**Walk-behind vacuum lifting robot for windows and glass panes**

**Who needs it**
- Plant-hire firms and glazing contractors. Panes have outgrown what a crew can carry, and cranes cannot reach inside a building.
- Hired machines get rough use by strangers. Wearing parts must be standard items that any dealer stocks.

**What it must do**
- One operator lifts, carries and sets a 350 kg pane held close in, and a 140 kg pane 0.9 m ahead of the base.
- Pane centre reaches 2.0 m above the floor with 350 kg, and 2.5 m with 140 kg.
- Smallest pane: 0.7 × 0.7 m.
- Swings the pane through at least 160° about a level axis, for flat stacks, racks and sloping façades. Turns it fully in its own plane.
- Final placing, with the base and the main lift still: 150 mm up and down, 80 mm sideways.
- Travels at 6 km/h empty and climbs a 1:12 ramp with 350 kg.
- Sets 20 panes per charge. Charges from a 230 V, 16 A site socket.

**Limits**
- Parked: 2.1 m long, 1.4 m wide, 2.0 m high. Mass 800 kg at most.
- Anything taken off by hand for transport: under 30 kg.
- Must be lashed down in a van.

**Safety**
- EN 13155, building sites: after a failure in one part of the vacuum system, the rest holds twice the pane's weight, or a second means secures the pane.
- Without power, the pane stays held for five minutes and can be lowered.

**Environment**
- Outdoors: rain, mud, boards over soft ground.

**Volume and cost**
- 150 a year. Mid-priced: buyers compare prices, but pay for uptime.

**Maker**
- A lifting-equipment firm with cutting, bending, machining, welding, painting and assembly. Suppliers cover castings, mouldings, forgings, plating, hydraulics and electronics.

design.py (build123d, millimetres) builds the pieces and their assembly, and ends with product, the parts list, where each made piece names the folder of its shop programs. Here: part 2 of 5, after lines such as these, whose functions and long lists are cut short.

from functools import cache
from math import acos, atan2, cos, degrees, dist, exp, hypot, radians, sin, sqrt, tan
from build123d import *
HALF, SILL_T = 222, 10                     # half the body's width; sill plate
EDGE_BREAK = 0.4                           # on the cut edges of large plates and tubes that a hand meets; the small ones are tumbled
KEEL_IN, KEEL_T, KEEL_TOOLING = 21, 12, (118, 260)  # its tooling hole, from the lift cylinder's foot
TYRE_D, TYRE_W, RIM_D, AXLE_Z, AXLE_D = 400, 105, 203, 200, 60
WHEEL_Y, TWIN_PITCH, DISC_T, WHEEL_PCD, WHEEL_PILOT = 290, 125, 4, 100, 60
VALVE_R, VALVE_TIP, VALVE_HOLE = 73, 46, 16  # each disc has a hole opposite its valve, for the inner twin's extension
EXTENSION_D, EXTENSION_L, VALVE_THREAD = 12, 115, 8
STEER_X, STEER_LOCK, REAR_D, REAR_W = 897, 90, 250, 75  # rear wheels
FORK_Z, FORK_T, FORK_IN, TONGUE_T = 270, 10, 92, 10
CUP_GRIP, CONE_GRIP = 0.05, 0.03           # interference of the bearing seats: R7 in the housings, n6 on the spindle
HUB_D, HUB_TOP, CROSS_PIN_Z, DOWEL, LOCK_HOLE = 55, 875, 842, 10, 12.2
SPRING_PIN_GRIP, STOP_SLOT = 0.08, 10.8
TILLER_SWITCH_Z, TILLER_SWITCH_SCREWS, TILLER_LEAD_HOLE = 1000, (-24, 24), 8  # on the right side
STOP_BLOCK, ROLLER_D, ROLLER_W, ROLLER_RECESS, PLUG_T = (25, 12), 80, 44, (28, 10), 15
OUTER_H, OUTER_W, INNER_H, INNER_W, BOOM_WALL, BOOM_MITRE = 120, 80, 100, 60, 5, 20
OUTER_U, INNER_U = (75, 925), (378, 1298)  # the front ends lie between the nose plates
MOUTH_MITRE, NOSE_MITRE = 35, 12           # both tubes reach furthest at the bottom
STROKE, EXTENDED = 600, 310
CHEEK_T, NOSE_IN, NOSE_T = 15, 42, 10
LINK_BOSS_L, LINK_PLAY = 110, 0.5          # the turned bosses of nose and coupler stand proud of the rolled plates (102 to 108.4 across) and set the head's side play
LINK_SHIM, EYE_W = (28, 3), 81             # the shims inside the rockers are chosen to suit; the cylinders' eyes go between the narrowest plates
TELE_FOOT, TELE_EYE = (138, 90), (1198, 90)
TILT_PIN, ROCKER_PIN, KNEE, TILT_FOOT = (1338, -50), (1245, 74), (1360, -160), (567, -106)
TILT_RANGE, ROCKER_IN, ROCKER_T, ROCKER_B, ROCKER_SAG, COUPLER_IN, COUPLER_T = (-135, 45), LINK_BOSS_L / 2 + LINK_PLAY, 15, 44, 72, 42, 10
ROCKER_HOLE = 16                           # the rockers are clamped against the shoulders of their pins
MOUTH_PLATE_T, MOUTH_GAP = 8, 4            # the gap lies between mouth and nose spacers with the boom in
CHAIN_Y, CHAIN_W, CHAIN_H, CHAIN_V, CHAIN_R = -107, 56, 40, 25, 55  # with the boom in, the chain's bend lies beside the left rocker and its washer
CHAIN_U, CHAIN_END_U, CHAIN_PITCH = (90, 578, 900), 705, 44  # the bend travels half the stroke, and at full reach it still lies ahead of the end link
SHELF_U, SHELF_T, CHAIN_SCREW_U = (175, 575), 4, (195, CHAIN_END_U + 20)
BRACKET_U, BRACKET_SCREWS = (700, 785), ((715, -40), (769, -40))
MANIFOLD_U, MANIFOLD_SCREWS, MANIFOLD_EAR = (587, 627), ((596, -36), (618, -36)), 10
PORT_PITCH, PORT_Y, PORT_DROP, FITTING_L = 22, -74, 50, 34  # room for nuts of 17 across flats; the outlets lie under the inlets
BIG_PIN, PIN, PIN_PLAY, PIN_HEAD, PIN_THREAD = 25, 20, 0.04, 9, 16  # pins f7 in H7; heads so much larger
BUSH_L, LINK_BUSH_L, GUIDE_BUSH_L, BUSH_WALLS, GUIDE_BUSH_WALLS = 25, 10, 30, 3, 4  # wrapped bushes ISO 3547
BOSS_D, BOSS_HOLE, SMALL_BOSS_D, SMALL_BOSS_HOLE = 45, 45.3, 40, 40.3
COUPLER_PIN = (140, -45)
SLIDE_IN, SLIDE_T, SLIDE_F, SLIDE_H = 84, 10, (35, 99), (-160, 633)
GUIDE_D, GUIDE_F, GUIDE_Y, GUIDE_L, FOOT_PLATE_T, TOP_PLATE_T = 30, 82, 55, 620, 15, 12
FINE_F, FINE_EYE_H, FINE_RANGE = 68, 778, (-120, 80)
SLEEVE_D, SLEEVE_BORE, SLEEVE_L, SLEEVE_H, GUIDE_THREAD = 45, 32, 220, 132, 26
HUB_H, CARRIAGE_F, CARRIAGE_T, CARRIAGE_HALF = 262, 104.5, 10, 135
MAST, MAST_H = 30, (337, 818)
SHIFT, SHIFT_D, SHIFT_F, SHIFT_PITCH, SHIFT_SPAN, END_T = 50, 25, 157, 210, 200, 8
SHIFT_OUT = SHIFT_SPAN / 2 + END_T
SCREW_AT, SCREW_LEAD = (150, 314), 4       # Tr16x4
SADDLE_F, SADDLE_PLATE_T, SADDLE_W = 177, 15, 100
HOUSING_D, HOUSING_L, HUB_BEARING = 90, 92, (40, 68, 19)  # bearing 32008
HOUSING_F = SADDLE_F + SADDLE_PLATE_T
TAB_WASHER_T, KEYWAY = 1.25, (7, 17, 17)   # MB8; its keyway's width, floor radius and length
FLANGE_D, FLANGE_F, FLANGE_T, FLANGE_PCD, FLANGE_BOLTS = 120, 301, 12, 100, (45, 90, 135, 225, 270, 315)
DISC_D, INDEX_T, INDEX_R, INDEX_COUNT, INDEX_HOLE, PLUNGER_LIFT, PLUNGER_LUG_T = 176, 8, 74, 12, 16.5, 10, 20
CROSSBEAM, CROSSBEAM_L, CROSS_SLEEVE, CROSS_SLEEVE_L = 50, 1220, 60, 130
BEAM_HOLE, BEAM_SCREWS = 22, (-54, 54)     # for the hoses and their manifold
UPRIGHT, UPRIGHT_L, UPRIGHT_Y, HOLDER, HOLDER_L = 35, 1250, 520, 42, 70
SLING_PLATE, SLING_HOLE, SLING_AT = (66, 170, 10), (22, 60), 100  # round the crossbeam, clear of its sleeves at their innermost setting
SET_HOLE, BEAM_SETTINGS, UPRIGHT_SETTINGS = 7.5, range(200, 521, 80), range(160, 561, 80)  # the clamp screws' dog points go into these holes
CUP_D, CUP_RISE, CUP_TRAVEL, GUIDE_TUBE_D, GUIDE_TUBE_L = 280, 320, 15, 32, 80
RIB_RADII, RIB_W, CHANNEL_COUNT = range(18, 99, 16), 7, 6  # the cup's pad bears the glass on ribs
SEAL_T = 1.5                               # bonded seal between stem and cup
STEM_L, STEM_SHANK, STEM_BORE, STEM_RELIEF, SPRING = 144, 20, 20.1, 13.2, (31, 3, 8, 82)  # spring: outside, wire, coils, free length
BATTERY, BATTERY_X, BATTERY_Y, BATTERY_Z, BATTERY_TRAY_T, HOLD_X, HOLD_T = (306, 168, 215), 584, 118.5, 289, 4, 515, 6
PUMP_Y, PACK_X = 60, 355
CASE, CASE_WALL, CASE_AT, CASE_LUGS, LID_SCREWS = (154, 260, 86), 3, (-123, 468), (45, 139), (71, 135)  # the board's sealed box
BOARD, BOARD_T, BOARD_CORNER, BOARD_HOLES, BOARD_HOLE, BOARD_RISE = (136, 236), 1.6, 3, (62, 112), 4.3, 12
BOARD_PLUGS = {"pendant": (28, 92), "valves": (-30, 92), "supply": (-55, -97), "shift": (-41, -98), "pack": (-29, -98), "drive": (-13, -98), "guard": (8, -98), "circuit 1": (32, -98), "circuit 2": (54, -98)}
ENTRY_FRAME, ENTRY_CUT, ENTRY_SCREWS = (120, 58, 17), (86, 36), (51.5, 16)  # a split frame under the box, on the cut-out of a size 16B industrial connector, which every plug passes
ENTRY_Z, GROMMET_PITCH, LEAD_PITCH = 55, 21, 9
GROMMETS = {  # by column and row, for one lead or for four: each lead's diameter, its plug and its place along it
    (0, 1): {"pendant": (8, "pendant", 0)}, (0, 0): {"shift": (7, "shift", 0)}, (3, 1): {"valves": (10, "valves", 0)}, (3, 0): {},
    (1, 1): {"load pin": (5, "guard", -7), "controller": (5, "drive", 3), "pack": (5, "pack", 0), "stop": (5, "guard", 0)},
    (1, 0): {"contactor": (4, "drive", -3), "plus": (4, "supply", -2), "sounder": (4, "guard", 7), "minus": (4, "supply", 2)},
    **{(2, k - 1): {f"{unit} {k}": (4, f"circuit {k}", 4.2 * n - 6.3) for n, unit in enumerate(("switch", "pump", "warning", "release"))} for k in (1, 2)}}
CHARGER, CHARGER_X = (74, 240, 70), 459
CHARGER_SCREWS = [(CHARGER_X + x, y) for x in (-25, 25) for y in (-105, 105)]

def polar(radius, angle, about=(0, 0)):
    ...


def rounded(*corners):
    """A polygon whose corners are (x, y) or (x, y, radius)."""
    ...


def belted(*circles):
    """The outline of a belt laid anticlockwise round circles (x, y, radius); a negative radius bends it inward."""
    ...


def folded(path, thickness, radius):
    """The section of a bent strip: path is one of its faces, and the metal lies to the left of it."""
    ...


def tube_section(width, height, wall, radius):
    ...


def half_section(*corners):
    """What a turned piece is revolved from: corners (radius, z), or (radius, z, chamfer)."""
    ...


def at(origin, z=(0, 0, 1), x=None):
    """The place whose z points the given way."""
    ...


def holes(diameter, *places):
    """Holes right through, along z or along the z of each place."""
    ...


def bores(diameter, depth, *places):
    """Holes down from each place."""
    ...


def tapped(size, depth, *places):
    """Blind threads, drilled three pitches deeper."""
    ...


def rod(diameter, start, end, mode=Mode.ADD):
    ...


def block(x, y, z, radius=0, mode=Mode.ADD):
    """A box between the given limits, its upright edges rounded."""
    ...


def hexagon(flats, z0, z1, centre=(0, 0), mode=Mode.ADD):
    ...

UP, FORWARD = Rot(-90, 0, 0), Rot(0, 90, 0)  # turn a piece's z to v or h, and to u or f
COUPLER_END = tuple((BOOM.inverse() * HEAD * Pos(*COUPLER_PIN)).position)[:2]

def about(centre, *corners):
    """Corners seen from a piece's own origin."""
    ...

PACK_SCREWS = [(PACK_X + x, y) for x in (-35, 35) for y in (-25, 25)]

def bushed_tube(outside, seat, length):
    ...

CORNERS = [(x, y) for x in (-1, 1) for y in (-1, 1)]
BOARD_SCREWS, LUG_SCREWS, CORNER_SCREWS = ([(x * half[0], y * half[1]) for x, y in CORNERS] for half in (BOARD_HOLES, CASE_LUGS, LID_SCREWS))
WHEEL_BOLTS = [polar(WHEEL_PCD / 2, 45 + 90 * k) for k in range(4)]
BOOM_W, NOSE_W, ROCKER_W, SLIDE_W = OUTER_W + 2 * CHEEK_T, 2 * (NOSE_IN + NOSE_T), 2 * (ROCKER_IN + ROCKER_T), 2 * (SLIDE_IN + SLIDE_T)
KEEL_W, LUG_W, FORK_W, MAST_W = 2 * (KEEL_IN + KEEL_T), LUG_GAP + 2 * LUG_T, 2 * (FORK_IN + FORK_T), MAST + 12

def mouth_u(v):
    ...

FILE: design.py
def make_nose_spacer():  # welded along the tube's end and into the grooves at its corners
    half = INNER_H / 2 - 2
    rear = [(mouth_u(v) + EXTENDED + MOUTH_GAP, v, 4) for v in (half, -half)]
    front = [(INNER_U[1] - 4 - v * tan(radians(NOSE_MITRE)), v, 4) for v in (-half, half)]
    with BuildPart() as spacer:
        extrude(rounded(*about((INNER_U[1], 0), *rear, *front)), NOSE_IN - INNER_W / 2)
    return spacer.part


def make_nose_boss():
    return bushed_tube(BOSS_D, BIG_PIN + BUSH_WALLS, LINK_BOSS_L)


CHAIN_LOW = CHAIN_V - 2 * CHAIN_R - CHAIN_H / 2
CHAIN_END_SCREWS = [(CHAIN_SCREW_U[1], CHAIN_Y + y) for y in (-13, 13)]


def make_chain_bracket():
    wall = -NOSE_IN - NOSE_T
    with BuildPart() as bracket:
        extrude(Plane.YZ.offset(BRACKET_U[0]) * folded([(-24, wall), (CHAIN_LOW - SHELF_T, wall), (CHAIN_LOW - SHELF_T, CHAIN_Y - CHAIN_W / 2)], SHELF_T, 4), BRACKET_U[1] - BRACKET_U[0])
        holes(9, *BRACKET_SCREWS)
        holes(4.5, *(at((u, 0, y), (0, 1, 0)) for u, y in CHAIN_END_SCREWS))
    return bracket.part


def make_rocker():
    chord = dist(ROCKER_PIN, KNEE)
    with BuildPart() as rocker:
        with BuildSketch():
            SlotArc(Edge.make_three_point_arc((0, 0), (chord / 2, -ROCKER_SAG), (chord, 0)), ROCKER_B)
        extrude(amount=ROCKER_T)
        holes(ROCKER_HOLE, (0, 0), (chord, 0))
    return rocker.part


def make_coupler():
    length = dist(KNEE, COUPLER_END)
    with BuildPart() as coupler:
        extrude(belted((0, 0, 22), (length, 0, 28)), COUPLER_T)
        holes(PIN + BUSH_WALLS, (0, 0))
        holes(SMALL_BOSS_HOLE, (length, 0))
    return coupler.part


def make_coupler_tube():
    return bushed_tube(SMALL_BOSS_D, BIG_PIN + BUSH_WALLS, LINK_BOSS_L)


# ---- Head pieces
HOSE_WAYS, HOSE_SLOT = ((38, 32), (38, 58)), 22  # a hose passes with its banjo


def make_slide_side():
    (back, front), (low, high) = SLIDE_F, SLIDE_H
    with BuildPart() as side:
        extrude(belted((0, 0, 32), (back - 30, -95, -30), (back + 10, low + 10, 10), (front - 2, low + 10, 10), (*COUPLER_PIN, 30), (front + 20, 10, -20),
                       (front, high, 0), (back, high, 0), (back - 120, 150, -120)), SLIDE_T)
        holes(BIG_PIN, (0, 0), COUPLER_PIN)
        extrude(belted(*((*way, HOSE_SLOT / 2) for way in HOSE_WAYS)), SLIDE_T, mode=Mode.SUBTRACT)
    return side.part


def make_tilt_boss():
    return bushed_tube(BOSS_D, BIG_PIN, SLIDE_IN - ROCKER_IN)


GUIDES = [(GUIDE_F, y) for y in (-GUIDE_Y, GUIDE_Y)]


def make_slide_foot():
    with BuildPart() as foot:
        extrude(rounded((58, -SLIDE_IN), (102, -SLIDE_IN), (102, SLIDE_IN), (58, SLIDE_IN), (58, 40, 8), (46, 22, 8), (46, -22, 8), (58, -40, 8)), FOOT_PLATE_T)
        holes(13, *GUIDES, (FINE_F, 0))
    return foot.part


def make_slide_top():
    with BuildPart() as top:
        extrude(rounded((SLIDE_F[0], -SLIDE_IN), (100, -SLIDE_IN), (100, -14), (FINE_F - 14, -14, 13), (FINE_F - 14, 14, 13), (100, 14), (100, SLIDE_IN), (SLIDE_F[0], SLIDE_IN)), TOP_PLATE_T)
        holes(13, *GUIDES)
    return top.part


def guide_rod(diameter, length, thread, depth):
    with BuildPart() as guide:
        Cylinder(diameter / 2 - 0.02, length, align=(Align.CENTER, Align.CENTER, Align.MIN))
        tapped(thread, depth, at((0, 0, length)), at((0, 0, 0), (0, 0, -1)))
    return guide.part


def make_lift_guide():
    return guide_rod(GUIDE_D, GUIDE_L, 12, GUIDE_THREAD)


def make_shift_guide():
    return guide_rod(SHIFT_D, 2 * SHIFT_OUT, 8, PIN_THREAD)


def make_carriage_sleeve():
    seat, bore = (GUIDE_D + GUIDE_BUSH_WALLS) / 2, SLEEVE_BORE / 2
    with BuildPart() as sleeve:
        revolve(half_section((seat, 0, 0.5), (SLEEVE_D / 2, 0, 1), (SLEEVE_D / 2, SLEEVE_L, 1), (seat, SLEEVE_L, 0.5), 
                             (seat, SLEEVE_L - GUIDE_BUSH_L), (bore, SLEEVE_L - GUIDE_BUSH_L), (bore, GUIDE_BUSH_L), (seat, GUIDE_BUSH_L)), Axis.Z)
    return sleeve.part


def make_carriage_plate():
    with BuildPart() as plate:
        block((-SHIFT_OUT, SHIFT_OUT), (-CARRIAGE_HALF, CARRIAGE_HALF), (0, CARRIAGE_T), 4)
        block((-MAST / 2 - 0.2, MAST / 2 + 0.2), (MAST_H[0] - HUB_H, CARRIAGE_HALF + 1), (0, CARRIAGE_T), mode=Mode.SUBTRACT)
    return plate.part


SHIFT_RODS = [(SHIFT_F, HUB_H + h) for h in (-SHIFT_PITCH / 2, SHIFT_PITCH / 2)]
MOTOR_SCREWS = [polar(24, angle, SCREW_AT) for angle in (-90, 45, 135)]


def make_carriage_end():
    back = CARRIAGE_F + CARRIAGE_T
    with BuildPart() as end:
        extrude(rounded(*about((back, HUB_H), (back, HUB_H - CARRIAGE_HALF + 4), (180, HUB_H - CARRIAGE_HALF + 4, 22), (180, HUB_H + CARRIAGE_HALF - 4, 22), (back, HUB_H + CARRIAGE_HALF - 4))), END_T)
        holes(SHIFT_D, *about((back, HUB_H), *SHIFT_RODS))
        holes(18, *about((back, HUB_H), SCREW_AT))
        holes(6, *about((back, HUB_H), *MOTOR_SCREWS))
    return end.part


def make_mast():
    with BuildPart() as mast:
        extrude(tube_section(MAST, MAST, 4, 5), MAST_H[1] - MAST_H[0])
        chamfer(mast.edges().filter_by(Axis.Z, reverse=True), EDGE_BREAK)
    return mast.part


def make_mast_head():
    reach = CARRIAGE_F + MAST - 6 - FINE_F
    with BuildPart() as head:
        extrude(rounded((-22, -20, 16), (reach, -24, 4), (reach, 36, 10), (-22, 36, 14)), (MAST_W - MAST) / 2)
        holes(PIN, (0, 0))
    return head.part


def make_shift_sleeve():
    return bushed_tube(SMALL_BOSS_D, SHIFT_D + BUSH_WALLS, SADDLE_W)


UNION_PORTS, UNION_SCREW = ((-24, -55), (24, -55)), (0, -55)
NUT_SCREWS = ((-32, SCREW_AT[1] - HUB_H + 6), (32, SCREW_AT[1] - HUB_H + 6))


def make_saddle_plate():
    with BuildPart() as plate:
        block((-SADDLE_W / 2 + 1, SADDLE_W / 2 - 1), (-122, 122), (0, SADDLE_PLATE_T), 8)
        holes(HUB_BEARING[1] + 3, (0, 0))
        holes(14, *UNION_PORTS)
        holes(6, UNION_SCREW, *NUT_SCREWS)
    return plate.part


def make_hub_housing():
    seat, width = (HUB_BEARING[1] - CUP_GRIP) / 2, HUB_BEARING[2]
    with BuildPart() as housing:
        revolve(half_section((seat, 0, 0.8), (HOUSING_D / 2, 0, 1), (HOUSING_D / 2, HOUSING_L, 1), (seat, HOUSING_L, 0.8), (seat, HOUSING_L - width), (30, HOUSING_L - width), (30, width), (seat, width)), Axis.Z)
    return housing.part


def make_plunger_lug():
    with BuildPart() as lug:
        extrude(rounded((-24, 35), (24, 35), (24, INDEX_R + 22, 20), (-24, INDEX_R + 22, 20)), PLUNGER_LUG_T)
        holes(HOUSING_D, (0, 0))
        holes(24, (0, INDEX_R))  # M24x2
    return lug.part


SPINDLE_THREAD, SPINDLE_BORE = (-13, 1), 22.5  # M40x1.5 for the KM8 nut, from the housing's rear face
FLANGE_HOLES = [polar(FLANGE_PCD / 2, angle) for angle in FLANGE_BOLTS]


def make_spindle():
    shaft, bore, face, (start, relief) = HUB_BEARING[0] / 2, SPINDLE_BORE / 2, FLANGE_F - HOUSING_F, SPINDLE_THREAD
    seat = shaft + CONE_GRIP / 2
    with BuildPart() as spindle:
        revolve(half_section((bore, start), (shaft, start, 1.2), (shaft, relief), (shaft - 1.2, relief), (shaft - 1.2, relief + 3), (shaft, relief + 3), (seat, relief + 5), (seat, HOUSING_L), (26, HOUSING_L), (26, HOUSING_L + 4),
                             (FLANGE_D / 2, HOUSING_L + 4, 0.5), (FLANGE_D / 2, face, 0.5), (shaft - 0.05, face), (shaft - 0.05, face + 14, 1), (bore, face + 14, 0.5)), Axis.Z)
        bores(24, 16, at((0, 0, start), (0, 0, -1)))  # M24x1.5 for the rotary union
        holes(10, *FLANGE_HOLES)
        width, floor, length = KEYWAY
        extrude(Plane.YZ.offset(floor) * belted((0, start, width / 2), (0, start + length - width / 2, width / 2)), shaft, mode=Mode.SUBTRACT)
    return spindle.part


def make_index_disc():
    with BuildPart() as disc:
        Cylinder(DISC_D / 2, INDEX_T, align=(Align.CENTER, Align.CENTER, Align.MIN))
        holes(HUB_BEARING[0] + 0.3, (0, 0))
        holes(11, *FLANGE_HOLES)
        holes(INDEX_HOLE, *PolarLocations(INDEX_R, INDEX_COUNT).local_locations)
    return disc.part


def make_beam_flange():
    with BuildPart() as flange:
        Cylinder(FLANGE_D / 2 + 5, FLANGE_T, align=(Align.CENTER, Align.CENTER, Align.MIN))
        holes(HUB_BEARING[0] + 0.3, (0, 0))
        holes(11, *FLANGE_HOLES)
    return flange.part


# ---- Cup frame pieces
SET_SINK = SET_HOLE + 2 * EDGE_BREAK


def set_holes(size, distances):
    """Across a square tube, countersunk in both faces."""
    with Locations(*(at((0, side * size / 2, s * z), (0, side, 0)) for side in (-1, 1) for s in (-1, 1) for z in distances)):
        CounterSinkHole(SET_HOLE / 2, SET_SINK / 2, size / 2, 90)


def make_crossbeam():
    with BuildPart() as beam:
        extrude(tube_section(CROSSBEAM, CROSSBEAM, 4, 6), CROSSBEAM_L / 2, both=True)
        chamfer(beam.edges().filter_by(Axis.Z, reverse=True), EDGE_BREAK)
        holes(BEAM_HOLE, at((0, 0, 0), (1, 0, 0)))
        set_holes(CROSSBEAM, BEAM_SETTINGS)
        bores(4, 5, *(at((CROSSBEAM / 2, 0, z), (1, 0, 0)) for z in BEAM_SCREWS))
    return beam.part


def make_sling_plate():  # slid onto the crossbeam; a shackle goes into each hole
    (width, height, thick), (hole, reach), half = SLING_PLATE, SLING_HOLE, CROSSBEAM / 2 + 0.2
    with BuildPart() as plate:
        block((-width / 2, width / 2), (-height / 2, height / 2), (0, thick), 14)
        block((-half, half), (-half, half), (0, thick), 5, Mode.SUBTRACT)
        holes(hole, (0, -reach), (0, reach))
    return plate.part


def make_beam_sleeve():
    with BuildPart() as sleeve:
        extrude(tube_section(CROSS_SLEEVE, CROSS_SLEEVE, 4, 7), CROSS_SLEEVE_L / 2, both=True)
        bores(11, 5, at((0, CROSS_SLEEVE / 2, 0), (0, 1, 0)))
    return sleeve.part


def make_upright():
    with BuildPart() as upright:
        extrude(tube_section(UPRIGHT, UPRIGHT, 3, 5), UPRIGHT_L / 2, both=True)
        chamfer(upright.edges().filter_by(Axis.Z, reverse=True), EDGE_BREAK)
        set_holes(UPRIGHT, UPRIGHT_SETTINGS)
    return upright.part


def make_holder_sleeve():
    with BuildPart() as sleeve:
        extrude(tube_section(HOLDER, HOLDER, 3, 5), HOLDER_L / 2, both=True)
        bores(11, 4, at((0, HOLDER / 2, 0), (0, 1, 0)))
    return sleeve.part


def make_stem_guide():
    return bushed_tube(GUIDE_TUBE_D, STEM_BORE, GUIDE_TUBE_L)


STEM_THREADS = ((-24, -3.5), (STEM_L + 2, STEM_L + 26))  # M16 at both ends


def make_cup_stem():
    collar, shank, root = GUIDE_TUBE_L + CUP_TRAVEL, (STEM_SHANK - PIN_PLAY) / 2, STEM_RELIEF / 2
    (rear, relief), (front_relief, front) = STEM_THREADS
    with BuildPart() as stem:
        revolve(half_section((4, rear), (8, rear, 1.2), (8, relief), (root, relief), (root, 0), (shank, 0, 0.5), (shank, collar), (12, collar, 0.5), (12, STEM_L - SEAL_T, 0.5),
                             (root, STEM_L - SEAL_T), (root, front_relief), (8, front_relief), (8, front, 1.2), (4, front)), Axis.Z)
        bores(9, 15, at((0, 0, rear), (0, 0, -1)))
        bores(10, 12, at((0, 0, rear), (0, 0, -1)))  # M10x1 port
    return stem.part


def make_cup_plate():
    with BuildPart() as plate:
        revolve(half_section((8, 0), (24, 0, 1.5), (24, 12), (34, 18), (CUP_D / 2 - 16, 18, 1), (CUP_D / 2 - 16, 28, 0.5), (8, 28)), Axis.Z)
    return plate.part


def make_control_board():
    with BuildPart() as board:
        block((-BOARD[0] / 2, BOARD[0] / 2), (-BOARD[1] / 2, BOARD[1] / 2), (0, BOARD_T), BOARD_CORNER)
        holes(BOARD_HOLE, *BOARD_SCREWS)
        holes(3, *((BOARD_PLUGS["supply"][0] + s * 6.17, BOARD_PLUGS["supply"][1] - 3) for s in (-1, 1)))  # pegs of the Mega-Fit header
    return board.part


def make_cup_spring():
    with BuildPart() as spring:
        Cylinder(SPRING[0] / 2, STEM_L - GUIDE_TUBE_L, align=(Align.CENTER, Align.CENTER, Align.MIN))
        holes(SPRING[0] - 2 * SPRING[1], (0, 0))
    return spring.part


# ---- Standard parts
CAP_HEAD = {4: 7, 6: 10, 8: 13, 10: 16, 12: 18}
KEY = {4: 3, 5: 3, 6: 5, 8: 6, 10: 8, 12: 10}
FLATS = {6: (10, 5.2), 10: (16, 8.4), 12: (18, 10.8), 16: (24, 14.8)}


def cap_screw(size, length):
    with BuildPart() as screw:
        revolve(half_section((0, -length), (size / 2, -length, 0.6), (size / 2, 0), (CAP_HEAD[size] / 2, 0), (CAP_HEAD[size] / 2, size, size / 12), (0, size)), Axis.Z)
        hexagon(KEY[size], 0.45 * size, size, mode=Mode.SUBTRACT)
    return screw.part


def button_screw(size, length):
    rim, high = 0.875 * size, 0.55 * size
    with BuildPart() as screw:
        revolve(half_section((0, -length), (size / 2, -length, 0.5), (size / 2, 0), (rim, 0), (rim, 0.15 * high), (0.75 * rim, 0.7 * high), (0.42 * rim, high), (0, high)), Axis.Z)
        hexagon(0.6 * size, 0.3 * high, high, mode=Mode.SUBTRACT)
    return screw.part


def countersunk_screw(size, length):
    with BuildPart() as screw:
        revolve(half_section((0, -length), (size / 2, -length, 0.6), (size / 2, -0.62 * size), (1.12 * size, 0), (0, 0)), Axis.Z)
        hexagon(0.62 * size, -0.44 * size, 0, mode=Mode.SUBTRACT)
    return screw.part


def hexagon_bolt(size, length):
    with BuildPart() as bolt:
        revolve(half_section((0, -length), (size / 2, -length, 0.6), (size / 2, 0), (0, 0)), Axis.Z)
        hexagon(FLATS[size][0], 0, 0.625 * size)
    return bolt.part


def stud(size, length, socket=0):
    with BuildPart() as part:
        revolve(half_section((0, -length), (size / 2, -length, 0.6), (size / 2, 0), (0, 0)), Axis.Z)
        if socket:
            hexagon(socket, -3, 0, mode=Mode.SUBTRACT)
    return part.part


def lock_nut(size):
    flats, high = FLATS[size]
    with BuildPart() as nut:
        hexagon(flats, 0, high)
        rod(0.9 * flats, (0, 0, high), (0, 0, high + 0.3 * size))
        holes(size, (0, 0))
    return nut.part


def plain_ring(outside, bore, length):
    with BuildPart() as ring:
        rod(outside, (0, 0, 0), (0, 0, length))
        holes(bore, (0, 0))
    return ring.part


def wrapped_bush(bore, walls, length):
    """0.06 tight in an H7 seat."""
    return plain_ring(bore + walls + 0.06, bore + 0.04, length)


def spring_pin(length):
    """ISO 8752, as it sits in its hole."""
    radius = (DOWEL + SPRING_PIN_GRIP) / 2
    with BuildPart() as pin:
        revolve(half_section((radius - 2, 0), (radius, 0, 1), (radius, length, 1), (radius - 2, length)), Axis.Z)
    return pin.part


def grommet(hole, wall):
    bore, lip = hole / 2 - 1.8, hole / 2 + 1.5
    with BuildPart() as ring:
        revolve(half_section((bore, -2), (lip, -2, 0.8), (lip, 0), (hole / 2, 0), (hole / 2, wall), (lip, wall), (lip, wall + 2, 0.8), (bore, wall + 2)), Axis.Z)
    return ring.part


def bearing_ring(size, outer):
    """One ring of a tapered roller bearing; the cone's large face is at z = 0."""
    bore, outside, width = size
    track, edge = (bore + outside) / 4 + 0.04 * outer, (outside if outer else bore) / 2
    with BuildPart() as ring:
        revolve(half_section((edge, 0, 0.8), (track + 3, 0), (track - 1, width), (edge, width, 0.8)), Axis.Z)
    return ring.part


def weld_nut(size, flats, height):
    with BuildPart() as nut:
        hexagon(flats, 0, height)
        holes(size, (0, 0))
    return nut.part


def make_shaft_nut():  # KM8
    with BuildPart() as nut:
        revolve(half_section((20, 0), (25, 0), (29, 3), (29, 9, 0.5), (20, 9)), Axis.Z)
        with PolarLocations(29, 4):
            Box(5, 6, 30, mode=Mode.SUBTRACT)
    return nut.part


def make_tab_washer():  # MB8; one outer tab is bent into the nut
    tabs = 13
    with BuildPart() as washer:
        with BuildSketch():
            Circle(25)
            with PolarLocations(27, tabs - 1, 360 / tabs, 360 - 360 / tabs):
                Rectangle(8, 5.6)
            Circle(HUB_BEARING[0] / 2 + 0.05, mode=Mode.SUBTRACT)
        extrude(amount=TAB_WASHER_T)
        block((KEYWAY[1] + 0.5, 22), (-3, 3), (0, TAB_WASHER_T))
        block((24, 28), (-2.8, 2.8), (0, TAB_WASHER_T))
        block((28 - TAB_WASHER_T, 28), (-2.8, 2.8), (0, 7))
    return washer.part


def make_roller_screw():  # ISO 7379
    shoulder = ROLLER_W - ROLLER_RECESS[1] + 1
    with BuildPart() as screw:
        revolve(half_section((0, -15), (6, -15, 0.8), (6, 0), (8, 0), (8, shoulder), (12, shoulder), (12, shoulder + 11, 1), (0, shoulder + 11)), Axis.Z)
        hexagon(8, shoulder + 5, shoulder + 11, mode=Mode.SUBTRACT)
    return screw.part


LUG_BARREL = (24, 0, 3)                    # where the wire leaves the earth lug


def make_earth_lug():
    with BuildPart() as lug:
        extrude(belted((0, 0, 6), (14, 0, 2.5)), 1)
        rod(5.5, (13, 0, LUG_BARREL[2]), LUG_BARREL)
        holes(6.4, (0, 0))
    return lug.part


def make_lock_pin():
    with BuildPart() as pin:
        revolve(half_section((0, -LUG_W - 8), (6, -LUG_W - 8, 1.5), (6, 0), (10, 0), (10, 6), (5, 9), (5, 14), (12, 17), (12, 23, 2), (0, 23)), Axis.Z)
    return pin.part


def tube_plug(size, wall, radius):
    with BuildPart() as plug:
        block((-size / 2, size / 2), (-size / 2, size / 2), (0, 4), radius)
        inside = size / 2 - wall + 0.02
        block((2 - inside, inside - 2), (2 - inside, inside - 2), (-12, 0), 1)
        for z in (-12, -8, -4):  # ribs, as they sit bent in the tube
            block((-inside, inside), (-inside, inside), (z, z + 1), radius - wall + 0.5)
        block((4 - inside, inside - 4), (4 - inside, inside - 4), (-12, 0), 1, Mode.SUBTRACT)
    return plug.part


def make_star_knob():
    with BuildPart() as knob:
        rod(7, (0, 0, -17), (0, 0, -12))  # dog point
        rod(10, (0, 0, -12), (0, 0, 8))
        rod(20, (0, 0, 8), (0, 0, 22))
        revolve(half_section((0, 22), (25, 22, 4), (25, 40, 4), (0, 40)), Axis.Z)
        holes(18, *PolarLocations(29, 7).local_locations)
    return knob.part


def make_clamp_lever():
    with BuildPart() as lever:
        rod(7, (0, 0, -19), (0, 0, -14))  # dog point
        rod(10, (0, 0, -14), (0, 0, 10))
        revolve(half_section((0, 10), (10, 10), (13, 24), (13, 44, 3), (0, 44)), Axis.Z)
        extrude(Plane.XZ * belted((4, 32, 8), (72, 84, 6)), 6, both=True)
    return lever.part


ELBOW_OUT = Pos(40, 0, 13) * FORWARD        # where the hose leaves an elbow


def hose_elbow(thread):
    with BuildPart() as elbow:
        rod(thread, (0, 0, -8), (0, 0, 0))
        hexagon(17, 0, 5)
        block((-7, 7), (-7.5, 7.5), (5, 21), 3)
        rod(14, (0, 0, 13), (40, 0, 13))
    return elbow.part


BANJO_H = 20
BANJO_OUT = Pos(40, 0, BANJO_H / 2) * FORWARD


def make_banjo():  # its two bonded seals are drawn with it
    with BuildPart() as banjo:
        revolve(half_section((0, 0), (9, 0), (9, 1.5), (10, 1.5, 1), (10, BANJO_H - 1.5, 1), (9, BANJO_H - 1.5), (9, BANJO_H), (0, BANJO_H)), Axis.Z)
        rod(14, (0, 0, BANJO_H / 2), BANJO_OUT.position)
        holes(12.2, (0, 0))
    return banjo.part


# ---- Bought wheels and drive
def make_front_tyre():
    radius, half, seat = TYRE_D / 2, TYRE_W / 2, RIM_D / 2
    with BuildPart() as tyre:
        revolve(rounded((seat, -40), (116, -40), (150, -half - 4, 70), (radius - 2.5, -half + 4, 16), (radius + 0.5, 0, 300), (radius - 2.5, half - 4, 16), (150, half + 4, 70), (116, 40), (seat, 40),
                        (seat, 30), (150, half - 10, 30), (radius - 20, half - 16, 10), (radius - 20, 16 - half, 10), (150, 10 - half, 30), (seat, -30)).rotate(Axis.X, 90), Axis.Z)
        for z in (-19, 19):
            revolve(half_section((radius - 8, z - 3), (radius + 3, z - 4), (radius + 3, z + 4), (radius - 8, z + 3)), Axis.Z, mode=Mode.SUBTRACT)
        with Locations((0, 0, -42), (0, 0, 42)), PolarLocations(radius, 30):
            Box(22, 13, 44, mode=Mode.SUBTRACT)
        with PolarLocations(radius, 30, 6):
            Box(14, 11, 38, mode=Mode.SUBTRACT)
    return tyre.part


def make_front_rim():
    seat, disc = RIM_D / 2, DISC_T / 2
    half = [(seat, 40), (115, 40), (115, 44), (seat - 3, 44), (seat - 3, 24), (seat - 14, 18), (seat - 17, disc), (WHEEL_PILOT / 2, disc)]
    with BuildPart() as rim:
        revolve(half_section((seat - 10, 16), (seat, 22), *half, *((r, -z) for r, z in half[::-1]), (seat, -22), (seat - 10, -16)), Axis.Z)
        holes(13, *WHEEL_BOLTS)
        holes(VALVE_HOLE, (-VALVE_R, 0))
        with BuildLine(Plane.XZ) as valve:
            FilletPolyline((seat - 11, 19), (VALVE_R, 26), (VALVE_R, VALVE_TIP), radius=10)
        sweep(Plane(valve.wire() @ 0, z_dir=valve.wire() % 0) * Face(Wire.make_circle(VALVE_THREAD / 2)), valve.wire())
    return rim.part


def valve_end(*outline):
    """A cap or an extension for a tyre valve with the thread 8V1.."""
    with BuildPart() as end:
        revolve(half_section((0, 0), *outline), Axis.Z)
        bores(VALVE_THREAD, VALVE_THREAD, at((0, 0, 0), (0, 0, -1)))
    return end.part


def make_valve_cap():
    return valve_end((5, 0), (5, 12, 1), (0, 12))


def make_valve_extension():
    return valve_end((EXTENSION_D / 2, 0, 1), (EXTENSION_D / 2, EXTENSION_L - 12, 0.5), (5, EXTENSION_L - 12), (5, EXTENSION_L, 1), (0, EXTENSION_L))


def make_hub_cap():
    with BuildPart() as cap:
        revolve(half_section((17, -10), (20.2, -10, 1), (20.2, 0), (23, 0), (22, 22, 6), (0, 22), (0, 19), (17, 19, 4)), Axis.Z)
    return cap.part


def make_rear_tyre():
    with BuildPart() as tyre:
        revolve(rounded((70, -REAR_W / 2 + 6), (REAR_D / 2, -REAR_W / 2, 20), (REAR_D / 2, REAR_W / 2, 20), (70, REAR_W / 2 - 6)).rotate(Axis.X, 90), Axis.Z)
    return tyre.part


REAR_HUB = FORK_IN - 0.5


def make_rear_rim():  # with its two ball bearings
    half = [(70, 32), (65, 32), (58, 4), (26, 4), (26, REAR_HUB / 2 - 3), (15, REAR_HUB / 2 - 3), (15, REAR_HUB / 2), (PIN / 2 + 0.02, REAR_HUB / 2)]
    with BuildPart() as rim:
        revolve(half_section(*half, *((r, -z) for r, z in half[::-1])), Axis.Z)
    return rim.part


AXLE_END, MOTOR_AXIS = 268, (-112, 45)
HALF_SHAFT, WHEEL_BEARING = 40, (68, 245, 264)  # the bearing's diameter and faces: it lies inside the inner wheel


def make_transaxle():
    x, z = MOTOR_AXIS
    with BuildPart() as case:
        rod(AXLE_D, (0, -AXLE_END, 0), (0, AXLE_END, 0))
        extrude(Plane.XZ.offset(-30) * belted((0, 0, 82), (x, z, 62)), 100)
        rod(115, (x, 30, z), (x, 150, z))
        rod(96, (x, 150, z), (x, 182, z))  # brake
        for y in (60, 95, 130):
            rod(14, (x, y, z), (x, y, z + 68))  # two terminals and the brake's plug
        for s in (-1, 1):
            rod(82, (0, s * (HALF + 6), 0), (0, s * AXLE_END, 0))
            rod(HALF_SHAFT + 0.1, (0, s * 170, 0), (0, s * AXLE_END, 0), Mode.SUBTRACT)
            rod(WHEEL_BEARING[0] + 0.1, (0, s * (WHEEL_BEARING[1] - 0.1), 0), (0, s * (WHEEL_BEARING[2] + 0.1), 0), Mode.SUBTRACT)
    return case.part


HUB_FACE = WHEEL_Y - DISC_T / 2


def make_drive_hub():
    shaft, (outside, inner, outer) = HALF_SHAFT / 2, WHEEL_BEARING
    with BuildPart() as hub:
        revolve(half_section((0, 172), (shaft, 172), (shaft, inner), (outside / 2, inner), (outside / 2, outer), (shaft, outer), (shaft, HUB_FACE - 16, 3), (64, HUB_FACE - 16, 1), (64, HUB_FACE, 1),
                             (WHEEL_PILOT / 2 - 0.1, HUB_FACE), (WHEEL_PILOT / 2 - 0.1, HUB_FACE + 12, 1), (0, HUB_FACE + 12)), Axis.Z)
        holes(12, *WHEEL_BOLTS)
    return hub.part


INDICATOR_D, INDICATOR_AT = 40, at((-30, 0, 95), (-1, 0, 0))  # it faces up when the tiller is folded back


def make_tiller_head():
    rows = ((-42, -29, 32, 31), (-12, -33, 66, 46), (40, -35, 95, 54), (110, -36, 86, 52), (165, -35, 74, 49), (188, -32, 66, 44))  # height, front, rear, half width
    with BuildPart() as head:
        loft([rounded((front, -half, 14), (rear, -half, 22), (rear, half, 22), (front, half, 14)).moved(Pos(0, 0, z)) for z, front, rear, half in rows])
        bores(INDICATOR_D, 10, INDICATOR_AT * Pos(0, 0, 10))
        for s in (-1, 1):
            rod(90, (18, s * 46, 135), (18, s * 60, 135), Mode.SUBTRACT)  # dish round the lever and the grip's root
            with BuildLine() as grip:
                FilletPolyline((44, s * 20, 112), (44, s * 186, 128), (44, s * 186, 6), (44, s * 20, -22), radius=46)
            sweep(Plane(grip.wire() @ 0, z_dir=grip.wire() % 0) * Face(Wire.make_circle(15)), grip.wire())
        block((-20.2, 20.2), (-20.2, 20.2), (-42, 0), 4, Mode.SUBTRACT)
        rod(8, (0, 0, -20), (0, 60, -20), Mode.SUBTRACT)
        rod(9, (0, 0, -20), (0, -60, -20), Mode.SUBTRACT)
        rod(15, (0, -30, -20), (0, -70, -20), Mode.SUBTRACT)
        for s in (-1, 1):
            rod(30, (14, s * 43, 152), (14, s * 60, 152), Mode.SUBTRACT)
    return head.part


def make_battery_indicator():
    with BuildPart() as indicator:
        revolve(half_section((0, 0), (INDICATOR_D / 2, 0), (INDICATOR_D / 2, 8, 1.5), (0, 8)), Axis.Z)
        with Locations((0, 0, 8)), GridLocations(5, 0, 5, 1):
            Box(3.5, 10, 1)  # a bar of five lamps
    return indicator.part


def make_belly_button():
    rows = ((0, -38, 72, 48), (12, -36, 66, 46), (21, -22, 46, 36), (25, -8, 26, 22))
    with BuildPart() as button:
        loft([rounded((front, -half, 12), (rear, -half, 12), (rear, half, 12), (front, half, 12)).moved(Pos(0, 0, z)) for z, front, rear, half in rows])
    return button.part


def make_drive_lever():
    with BuildPart() as lever:
        rod(30, (0, 0, -19), (0, 0, 19))
        extrude(belted((0, 0, 23), (-42, 12, 8), (-8, -34, 9)).moved(Pos(0, 0, -10)), 20)
    return lever.part


def make_tiller_switch():
    with BuildPart() as switch:
        block((-13, 13), (-31, 31), (0, 4), 5)
        block((-13, 13), (-18, 18), (4, 16), 3)
        holes(4.5, *((0, z) for z in TILLER_SWITCH_SCREWS))
    return switch.part


# ---- Bought cylinders: they lie along x, from the foot pin
# outside, bore, rod, pin, closed length, stroke, the barrel's start and end, the start of its bore
LIFT_CYLINDER = (60, 50, 30, BIG_PIN, 603, 435, 36, 572, 46)
TELE_CYLINDER = (48, 40, 28, PIN, TELE_EYE[0] - TELE_FOOT[0] - EXTENDED, STROKE, 16, 720, 30)
TILT_CYLINDER = (65, 55, 30, PIN, 503, 359, 24, 476, 34)  # its stroke ends keep the linkage from its dead centre
FINE_CYLINDER = (40, 32, 20, PIN, FINE_EYE_H + FINE_RANGE[0], FINE_RANGE[1] - FINE_RANGE[0], 98, 490, 210)
PISTON = 35
EYE_SCREW = at((0, PIN / 2 + 8, 0), (0, 1, 0))  # M6 in both eyes of the telescope cylinder


def barrel(cylinder, eye_width, ports):
    outside, bore, stem, pin, closed, stroke, start, end, floor = cylinder
    rod(outside, (start, 0, 0), (end, 0, 0))
    rod(outside + 4, (end - 45, 0, 0), (end, 0, 0))
    if eye_width:
        rod(pin + 16, (0, 0, -eye_width / 2), (0, 0, eye_width / 2))
        rod(pin + 8, (0, 0, 0), (start, 0, 0))
        holes(pin + 0.04, (0, 0))
    rod(bore, (floor, 0, 0), (floor + stroke + PISTON, 0, 0), Mode.SUBTRACT)
    rod(stem + 0.1, (floor, 0, 0), (end, 0, 0), Mode.SUBTRACT)
    bores(12, 10, *ports)


def piston_rod(cylinder, eye_width, *set_screws):
    outside, bore, stem, pin, closed, stroke, start, end, floor = cylinder
    with BuildPart() as part:
        rod(stem, (floor - closed, 0, 0), (0, 0, 0))
        rod(bore - 0.1, (floor - closed, 0, 0), (floor - closed + PISTON, 0, 0))
        rod(pin + 16, (0, 0, -eye_width / 2), (0, 0, eye_width / 2))
        holes(pin + 0.04, (0, 0))
        for place in set_screws:
            bores(6, 12, place)
    return part.part


LIFT_PORTS = [at((x, 62, z), (0, 1, 0), (1, 0, 0)) for x, z in ((150, -14), (150, 14))]
LOWERING_VALVE = at((200, 46, -8), (1, 0, 0))  # where its pull cable leaves the lift cylinder's block
TELE_PORTS = [at((x, 0, -54), (0, 0, -1), (*polar(1, 205), 0)) for x in (58, 104)]
TILT_PORTS = [at((x, y, -22), (0, 0, -1), (-1, 0, 0)) for x, y in ((290, -36), (334, -54))]
FINE_PORTS = [at((h, 20, 0), (0, 1, 0), (0, 0, -1)) for f, h in HOSE_WAYS]


def make_lift_barrel():
    with BuildPart() as part:
        block((110, 175), (14, 62), (-26, 26), 3)  # counterbalance valve
        rod(8, (175, 26, 20), (510, 26, 20))
        rod(16, LOWERING_VALVE.position - (25, 0, 0), LOWERING_VALVE.position)
        barrel(LIFT_CYLINDER, 2 * KEEL_IN - 1, LIFT_PORTS)
    return part.part

def make_tele_barrel():
    with BuildPart() as part:
        block((42, 120), (-14, 14), (-54, -10), 4)  # holding valve
        rod(8, (60, 0, 26), (680, 0, 26))
        barrel(TELE_CYLINDER, OUTER_W - 1, TELE_PORTS)
        bores(6, 12, EYE_SCREW)
    return part.part


def make_tilt_barrel():
    with BuildPart() as part:
        block((272, 348), (-66, -18), (-22, 22), 4)  # holding valves
        rod(8, (60, -35, 0), (440, -35, 0))
        barrel(TILT_CYLINDER, EYE_W, TILT_PORTS)
    return part.part


def make_fine_barrel():
    with BuildPart() as part:
        block((0, 99), (-20, 20), (-15, 15))  # foot with the holding valve
        tapped(12, 22, at((0, 0, 0), (-1, 0, 0)))
        barrel(FINE_CYLINDER, 0, FINE_PORTS)
    return part.part


# ---- Bought parts of boom and head
def chain_joints(*places):
    with Locations(*places), Locations((0, 0, -CHAIN_W / 2), (0, 0, CHAIN_W / 2)):
        Box(3, CHAIN_H + 10, 2.4, mode=Mode.SUBTRACT)


def make_drag_chain():
    """The run that lies on the shelf."""
    start, end, _ = CHAIN_U
    half, side = CHAIN_H / 2, CHAIN_W / 2
    with BuildPart() as chain:
        block((start, end), (CHAIN_V - half, CHAIN_V + half), (-side, side))
        block((start, end), (CHAIN_V - half + 4, CHAIN_V + half - 4), (2.5 - side, side - 2.5), mode=Mode.SUBTRACT)
        chain_joints(*((u, CHAIN_V) for u in range(end - CHAIN_PITCH, start + 20, -CHAIN_PITCH)))
        bores(4, 5, *(at((CHAIN_SCREW_U[0], CHAIN_V - half, y), (0, -1, 0)) for y in (-13, 13)))
    return chain.part


def make_chain_loop():
    start, end, bend = CHAIN_U
    centre, low, half, side = CHAIN_V - CHAIN_R, CHAIN_V - 2 * CHAIN_R, CHAIN_H / 2, CHAIN_W / 2

    def band(first, reach):
        inner, outer = CHAIN_R - reach, CHAIN_R + reach
        return rounded((first, CHAIN_V + reach), (first, CHAIN_V - reach), (bend + inner, CHAIN_V - reach, inner), (bend + inner, low + reach, inner),
                       (CHAIN_END_U, low + reach), (CHAIN_END_U, low - reach), (bend + outer, low - reach, outer), (bend + outer, CHAIN_V + reach, outer))

    with BuildPart() as chain:
        extrude(band(bend - 1, half), side, both=True)
        block((start + EXTENDED, bend), (CHAIN_V - half + 4.5, CHAIN_V + half - 4.5), (3 - side, side - 3))
        extrude(band(start, half - 6), side - 5, both=True, mode=Mode.SUBTRACT)
        chain_joints(*(Pos(bend, centre) * Rot(0, 0, -turn) * Pos(0, CHAIN_R) for turn in (20, 65, 110, 155)), *((u, low) for u in range(CHAIN_END_U + CHAIN_PITCH, bend, CHAIN_PITCH)))
        with Locations(*((u, CHAIN_V, y) for u in range(bend - CHAIN_PITCH, end, -CHAIN_PITCH) for y in (3 - side, side - 3))):
            Box(3, CHAIN_H, 2, mode=Mode.SUBTRACT)
        bores(4, 6.5, *(at((CHAIN_SCREW_U[1], low - half, y), (0, -1, 0)) for y in (-13, 13)))
    return chain.part


LANES = [(row, CHAIN_Y + y) for row in (6.5, -6.5) for y in (16.5, 5.5, -5.5, -16.5)][:7]  # height over the chain's middle, and y: four oil hoses, the shift motor's lead, two vacuum hoses
INLET_V = CHAIN_LOW + CHAIN_H / 2
PORTS = [(INLET_V + s * PORT_PITCH / 2, PORT_Y - PORT_PITCH * k) for s in (-1, 1) for k in range(4)][:len(LANES)]  # v and y of each lane's inlet


def make_hose_manifold():
    """x is v, and z runs forward; the hoses' nuts and ferrules are drawn with it"""
    length, margin, wall = MANIFOLD_U[1] - MANIFOLD_U[0], PORT_PITCH / 2 + 1, -NOSE_W / 2
    with BuildPart() as manifold:
        block((PORTS[0][0] - PORT_DROP - margin, PORTS[-1][0] + margin), (PORTS[3][1] - margin, PORT_Y + margin), (0, length), 3)
        block((INLET_V, -24), (wall - MANIFOLD_EAR, wall), (0, length))
        for v, y in PORTS:
            for port in ((v, y), (v - PORT_DROP, y)):
                hexagon(17, length, length + 14, port)
                rod(14, (*port, length), (*port, length + FITTING_L))
        holes(6.6, *(at((v, 0, u - MANIFOLD_U[0]), (0, 1, 0)) for u, v in MANIFOLD_SCREWS))
    return manifold.part


def make_shift_motor():
    with BuildPart() as motor:
        rod(66, (0, 0, 0), (0, 0, 44))
        rod(52, (22, -135, 42), (22, -12, 42))
        rod(12.1, (0, 0, 0), (0, 0, 30), Mode.SUBTRACT)
        rod(21, (0, 0, 9.9), (0, 0, 20.1), Mode.SUBTRACT)
        holes(6.6, *about(SCREW_AT, *MOTOR_SCREWS))
        bores(11, 70, *((*p, 76) for p in about(SCREW_AT, *MOTOR_SCREWS)))
    return motor.part


def make_shift_screw():
    with BuildPart() as screw:
        revolve(half_section((0, -SHIFT_OUT), (8, -SHIFT_OUT, 1), (8, SHIFT_OUT - 2), (6, SHIFT_OUT - 2), (6, SHIFT_OUT + 10), (10, SHIFT_OUT + 10), (10, SHIFT_OUT + 20), (6, SHIFT_OUT + 20), (6, SHIFT_OUT + 28), (0, SHIFT_OUT + 28)), Axis.Z)
    return screw.part


def make_shift_nut():
    face = SADDLE_F - SCREW_AT[0]
    with BuildPart() as nut:
        block((-13, face), (-14, 18), (-20, 20), 3)
        block((face - 12, face), (-4, 18), (-40, 40))
        holes(16.1, (0, 0))
        holes(6.6, *(at((0, h + HUB_H - SCREW_AT[1], y), (1, 0, 0)) for y, h in NUT_SCREWS))
    return nut.part


SPINDLE_END = HOUSING_F + SPINDLE_THREAD[0]


def make_union_stator():
    with BuildPart() as stator:
        rod(44, (0, 0, -50), (0, 0, -9))
        block((-34, 34), (-66, -14), (-36, -10), 4)
        block((-34, 34), (-66, -42), (-10, SADDLE_F - SPINDLE_END), 4)
        for x, y in UNION_PORTS:
            rod(12, (x, y, -10), (x, y, 22))
        rod(20.1, (0, 0, -44), (0, 0, -9), Mode.SUBTRACT)
        rod(29, (0, 0, -24.1), (0, 0, -15.9), Mode.SUBTRACT)
        holes(6.6, UNION_SCREW)
    return stator.part


TUBE_PITCH, PUSH_IN, TUBE_LOOP = 11, (10, 14), 38  # two tubes of 6 pass the spindle; their push-in fittings, and how wide they turn back


def make_union_rotor():
    with BuildPart() as rotor:
        revolve(half_section((0, -43), (10, -43), (10, -24), (14, -24), (14, -16), (10, -16), (10, 0), (12, 0), (12, 12, 1), (0, 12)), Axis.Z)
        hexagon(30, -8, 0)
        for y in (-TUBE_PITCH / 2, TUBE_PITCH / 2):
            rod(PUSH_IN[0], (0, y, 12), (0, y, 12 + PUSH_IN[1]))
    return rotor.part


def make_plunger_body():
    with BuildPart() as body:
        hexagon(27, -8, 0)
        rod(24, (0, 0, 0), (0, 0, 35))
        rod(16.1, (0, 0, -8), (0, 0, 35), Mode.SUBTRACT)
        rod(18, (0, 0, 10 - PLUNGER_LIFT), (0, 0, 14), Mode.SUBTRACT)
    return body.part


def make_plunger_pin():
    with BuildPart() as pin:
        revolve(half_section((0, -26), (16.5, -26, 3), (16.5, -18), (11, -14), (11, -8), (8, -8), (8, 10), (8.9, 10), (8.9, 14), (8, 14), (8, 44.5, 1), (0, 44.5)), Axis.Z)
    return pin.part


MANIFOLD_T, BARB_Y = 28, 20
MANIFOLD_BARBS = [(16, h, y) for h in (36, -36) for y in (-BARB_Y, BARB_Y)]


def make_vacuum_manifold():
    """The tubes come out through its middle, and turn back into the fittings on its front."""
    with BuildPart() as manifold:
        block((0, 6), (-16, 16), (BEAM_SCREWS[0] - 8, BEAM_SCREWS[1] + 8))
        block((0, MANIFOLD_T), (-22, 22), (-TUBE_LOOP - 8, TUBE_LOOP + 8), 2)
        for f, h, y in MANIFOLD_BARBS:
            rod(11, (f, 0, y), (f, h, y))
        for s in (-1, 1):
            rod(PUSH_IN[0], (MANIFOLD_T, s * TUBE_PITCH / 2, s * TUBE_LOOP), (MANIFOLD_T + PUSH_IN[1], s * TUBE_PITCH / 2, s * TUBE_LOOP))
        holes(4.5, *(at((0, 0, y), (1, 0, 0)) for y in BEAM_SCREWS))
        holes(20, at((0, 0, 0), (1, 0, 0)))
        rod(BEAM_HOLE + 5, (0, 0, 0), (2.5, 0, 0), Mode.SUBTRACT)  # room for the grommet
    return manifold.part


def make_cup_seal():
    rim, plate, face, pad, land = CUP_D / 2, CUP_D / 2 - 16, 28, 31, 34
    with BuildPart() as seal:
        for radius in RIB_RADII:
            revolve(half_section((radius - RIB_W / 2, pad), (radius + RIB_W / 2, pad), (radius + RIB_W / 2, land), (radius - RIB_W / 2, land)), Axis.Z)
        with PolarLocations(rim / 2, CHANNEL_COUNT):
            Box(rim, 5, 4 * land, mode=Mode.SUBTRACT)
        revolve(half_section((plate, 17), (rim - 7, 17, 1), (rim, 27), (rim, 42), (rim - 4, 42), (plate - 2, land), (plate - 14, land), (plate - 14, pad), (10, pad), (10, face), (plate, face)), Axis.Z)
    return seal.part


# ---- Bought plant under the hood
TERMINALS = [(x, 52, BATTERY[2] + 14) for x in (-125, 125)]


def make_battery():
    with BuildPart() as battery:
        Box(*BATTERY, align=(Align.CENTER, Align.CENTER, Align.MIN))
        chamfer(battery.edges(), 6)
        for x, y, z in TERMINALS:
            rod(18, (x, y, BATTERY[2]), (x, y, z))
    return battery.part


PACK_H, VALVE_H, VALVE_SCREWS = 140, 80, ((0, -36), (0, 36))


def make_power_pack():
    with BuildPart() as pack:
        block((-55, 55), (-45, 45), (0, PACK_H), 4)
        rod(124, (0, -200, 70), (0, -45, 70))  # tank
        rod(30, (0, -160, 120), (0, -160, 150))  # filler
        rod(114, (0, 45, 70), (0, 198, 70))  # motor
        block((-25, 25), (130, 190), (115, 160), 5)  # speed controller
        tapped(8, 16, *(at((*p, 0), (0, 0, -1)) for p in about((PACK_X, 0), *PACK_SCREWS)), *(at((*p, PACK_H)) for p in VALVE_SCREWS))
    return pack.part


VALVE_PORTS = [(x, y) for y in (-60, -18, 18, 60) for x in (-20, 20)]


def make_valve_bank():
    with BuildPart() as bank:
        block((-36, 36), (-82, 82), (0, VALVE_H), 3)
        for x, y in VALVE_PORTS:
            rod(16, (x, y, VALVE_H), (x, y, VALVE_H + 14))
            rod(32, (x, y, 50), (3.3 * x, y, 50))  # coil
        holes(9, *VALVE_SCREWS)
    return bank.part


def make_vacuum_pump():
    with BuildPart() as pump:
        block((-35, 35), (-46, 46), (0, 6), 5)
        block((-40, 40), (-28, 28), (6, 100), 8)
        rod(56, (-92, 0, 40), (-40, 0, 40))
        rod(10, (0, 0, 80), (0, 40, 80))
        holes(6.6, (-25, -38), (25, 38))
    return pump.part


def port_fitting(diameter, length, socket=False):
    """A round fitting with an M12x1.5 thread: switch, filter, check valve or barb.."""
    with BuildPart() as fitting:
        rod(12, (0, 0, -6), (0, 0, 0))
        hexagon(17, 0, 6)
        rod(diameter, (0, 0, 6), (0, 0, length))
        if socket:
            bores(12, 8, (0, 0, length))
    return fitting.part


VALVE_OUT, BRANCH = at((0, 15, 32), (0, 1, 0)), 30


def make_release_valve():
    with BuildPart() as valve:
        rod(12, (0, 0, -6), (0, 0, 0))
        block((-15, 15), (-15, 15), (0, 47), 2)
        rod(26, (0, -15, 32), (0, -52, 32))  # coil
        bores(12, 8, VALVE_OUT)
    return valve.part


BRANCH_PORT = at((-12, 0, BRANCH / 2), (-1, 0, 0))


def make_branch_block():
    with BuildPart() as branch:
        rod(12, (0, 0, -6), (0, 0, 0))
        block((-12, 12), (-12, 12), (0, BRANCH), 2)
        rod(10, (0, 12, BRANCH / 2), (0, 28, BRANCH / 2))  # to the cups
        rod(6, (0, 0, BRANCH), (0, 0, BRANCH + 12))  # to the gauge
        bores(12, 8, BRANCH_PORT)
    return branch.part


def flanged_case(size, height, flange, screws, studs=(), thick=5):
    """An electric unit on a mounting flange, with its terminals on top.."""
    with BuildPart() as case:
        block((-flange[0] / 2, flange[0] / 2), (-flange[1] / 2, flange[1] / 2), (0, thick), 4)
        block((-size[0] / 2, size[0] / 2), (-size[1] / 2, size[1] / 2), (thick, height), 5)
        for x, y in studs:
            rod(14, (x, y, height), (x, y, height + 8))
        holes(6.6, *screws)
    return case.part


def make_charger():
    with BuildPart() as charger:
        Box(*CHARGER, align=(Align.CENTER, Align.CENTER, Align.MIN))
        with Locations((0, 0, CHARGER[2])), GridLocations(9, 0, 7, 1):
            Box(5, CHARGER[1], 16, mode=Mode.SUBTRACT)  # between the cooling ribs
        tapped(6, 10, *(at((*p, 0), (0, 0, -1)) for p in about((CHARGER_X, 0), *CHARGER_SCREWS)))
    return charger.part


ENTRY_AT = at((0, -CASE[1] / 2, ENTRY_Z), (0, -1, 0))  # under the box, z downward
ENTRY_BOLTS = [(x * ENTRY_SCREWS[0], y * ENTRY_SCREWS[1]) for x, y in CORNERS]
CELLS = {(column, row): ((column - 1.5) * GROMMET_PITCH, (row - 0.5) * GROMMET_PITCH) for column, row in GROMMETS}
ENTRIES = {name: (*lead, *(middle + side * LEAD_PITCH / 2 * (len(leads) > 1) for middle, side in zip(CELLS[cell], corner)))
           for cell, leads in GROMMETS.items() for (name, lead), corner in zip(leads.items(), CORNERS)}


def make_entry_frame():  # its split grommets and its gasket are drawn with it
    width, height, thick = ENTRY_FRAME
    with BuildPart() as frame:
        block((-width / 2, width / 2), (-height / 2, height / 2), (0, thick), 4)
        with Locations(*((*cell, thick) for cell in CELLS.values())):
            Box(GROMMET_PITCH - 2, GROMMET_PITCH - 2, 2, mode=Mode.SUBTRACT)
        holes(4.5, *ENTRY_BOLTS)
        for diameter, plug, along, x, y in ENTRIES.values():
            holes(diameter + 0.1, (x, y))
    return frame.part


def case_outline():
    with BuildSketch(mode=Mode.PRIVATE) as outline:
        RectangleRounded(*CASE[:2], 4)
        with Locations(*((x, y - 3 * y / abs(y)) for x, y in CORNER_SCREWS)):
            RectangleRounded(12, 18, 4)
    return outline.sketch


def make_board_case():
    width, height, depth = CASE
    with BuildPart() as case:
        extrude(case_outline(), depth)
        block((CASE_WALL - width / 2, width / 2 - CASE_WALL), (CASE_WALL - height / 2, height / 2 - CASE_WALL), (CASE_WALL, depth), 2, Mode.SUBTRACT)
        for x in (-CASE_LUGS[0], CASE_LUGS[0]):
            block((x - 10, x + 10), (-CASE_LUGS[1] - 8, CASE_LUGS[1] + 8), (0, 5), 4)
        for x, y in BOARD_SCREWS:
            rod(10, (x, y, 0), (x, y, BOARD_RISE))
        for place in (ENTRY_AT * Pos(*p) for p in ENTRY_BOLTS):
            rod(10, place.position, (place * Pos(0, 0, -10)).position)
        holes(6.6, *LUG_SCREWS)
        bores(4, 9, *((*p, BOARD_RISE) for p in BOARD_SCREWS), *((*p, depth) for p in CORNER_SCREWS), *(ENTRY_AT * Pos(*p) for p in ENTRY_BOLTS))
        with Locations(ENTRY_AT):
            Box(*ENTRY_CUT, 2 * CASE_WALL + 1, mode=Mode.SUBTRACT)
    return case.part


def make_case_lid():  # its gasket is drawn with it
    with BuildPart() as lid:
        extrude(case_outline(), CASE_WALL)
        holes(4.5, *CORNER_SCREWS)
    return lid.part


PANEL_DEPTH = 36


def panel_unit(*head):
    """A pull knob, sounder or capped inlet for a hole of 22."""
    with BuildPart() as unit:
        revolve(half_section((0, -PANEL_DEPTH), (11, -PANEL_DEPTH, 1), (11, 0), *head), Axis.Z)
    return unit.part


def make_isolator():
    with BuildPart() as switch:
        rod(50, (0, 0, -48), (0, 0, 0))
        rod(14, (0, -36, -32), (0, 36, -32))
        rod(22, (0, 0, 0), (0, 0, 14))
        block((-10, 10), (-3.5, 3.5), (14, 32), 2)
    return switch.part


def make_gauge():
    with BuildPart() as gauge:
        revolve(half_section((0, -40), (4, -40), (4, -26), (20, -26), (20, 0), (23.5, 0), (23.5, 5, 2), (0, 5)), Axis.Z)
        with Locations((0, 0, 5)):
            with PolarLocations(17, 11, -45, 270, endpoint=True):
                Box(4, 0.8, 0.6, mode=Mode.SUBTRACT)  # a tick for each 0.1 bar
            Box(1.2, 26, 1)  # pointer
    return gauge.part


STOP_X = -24
RELEASE_KEYS = ((-36, 89), (36, -89))      # one for each hand, at opposite corners of the face, where no grip closes; each lies 9 down in a collar
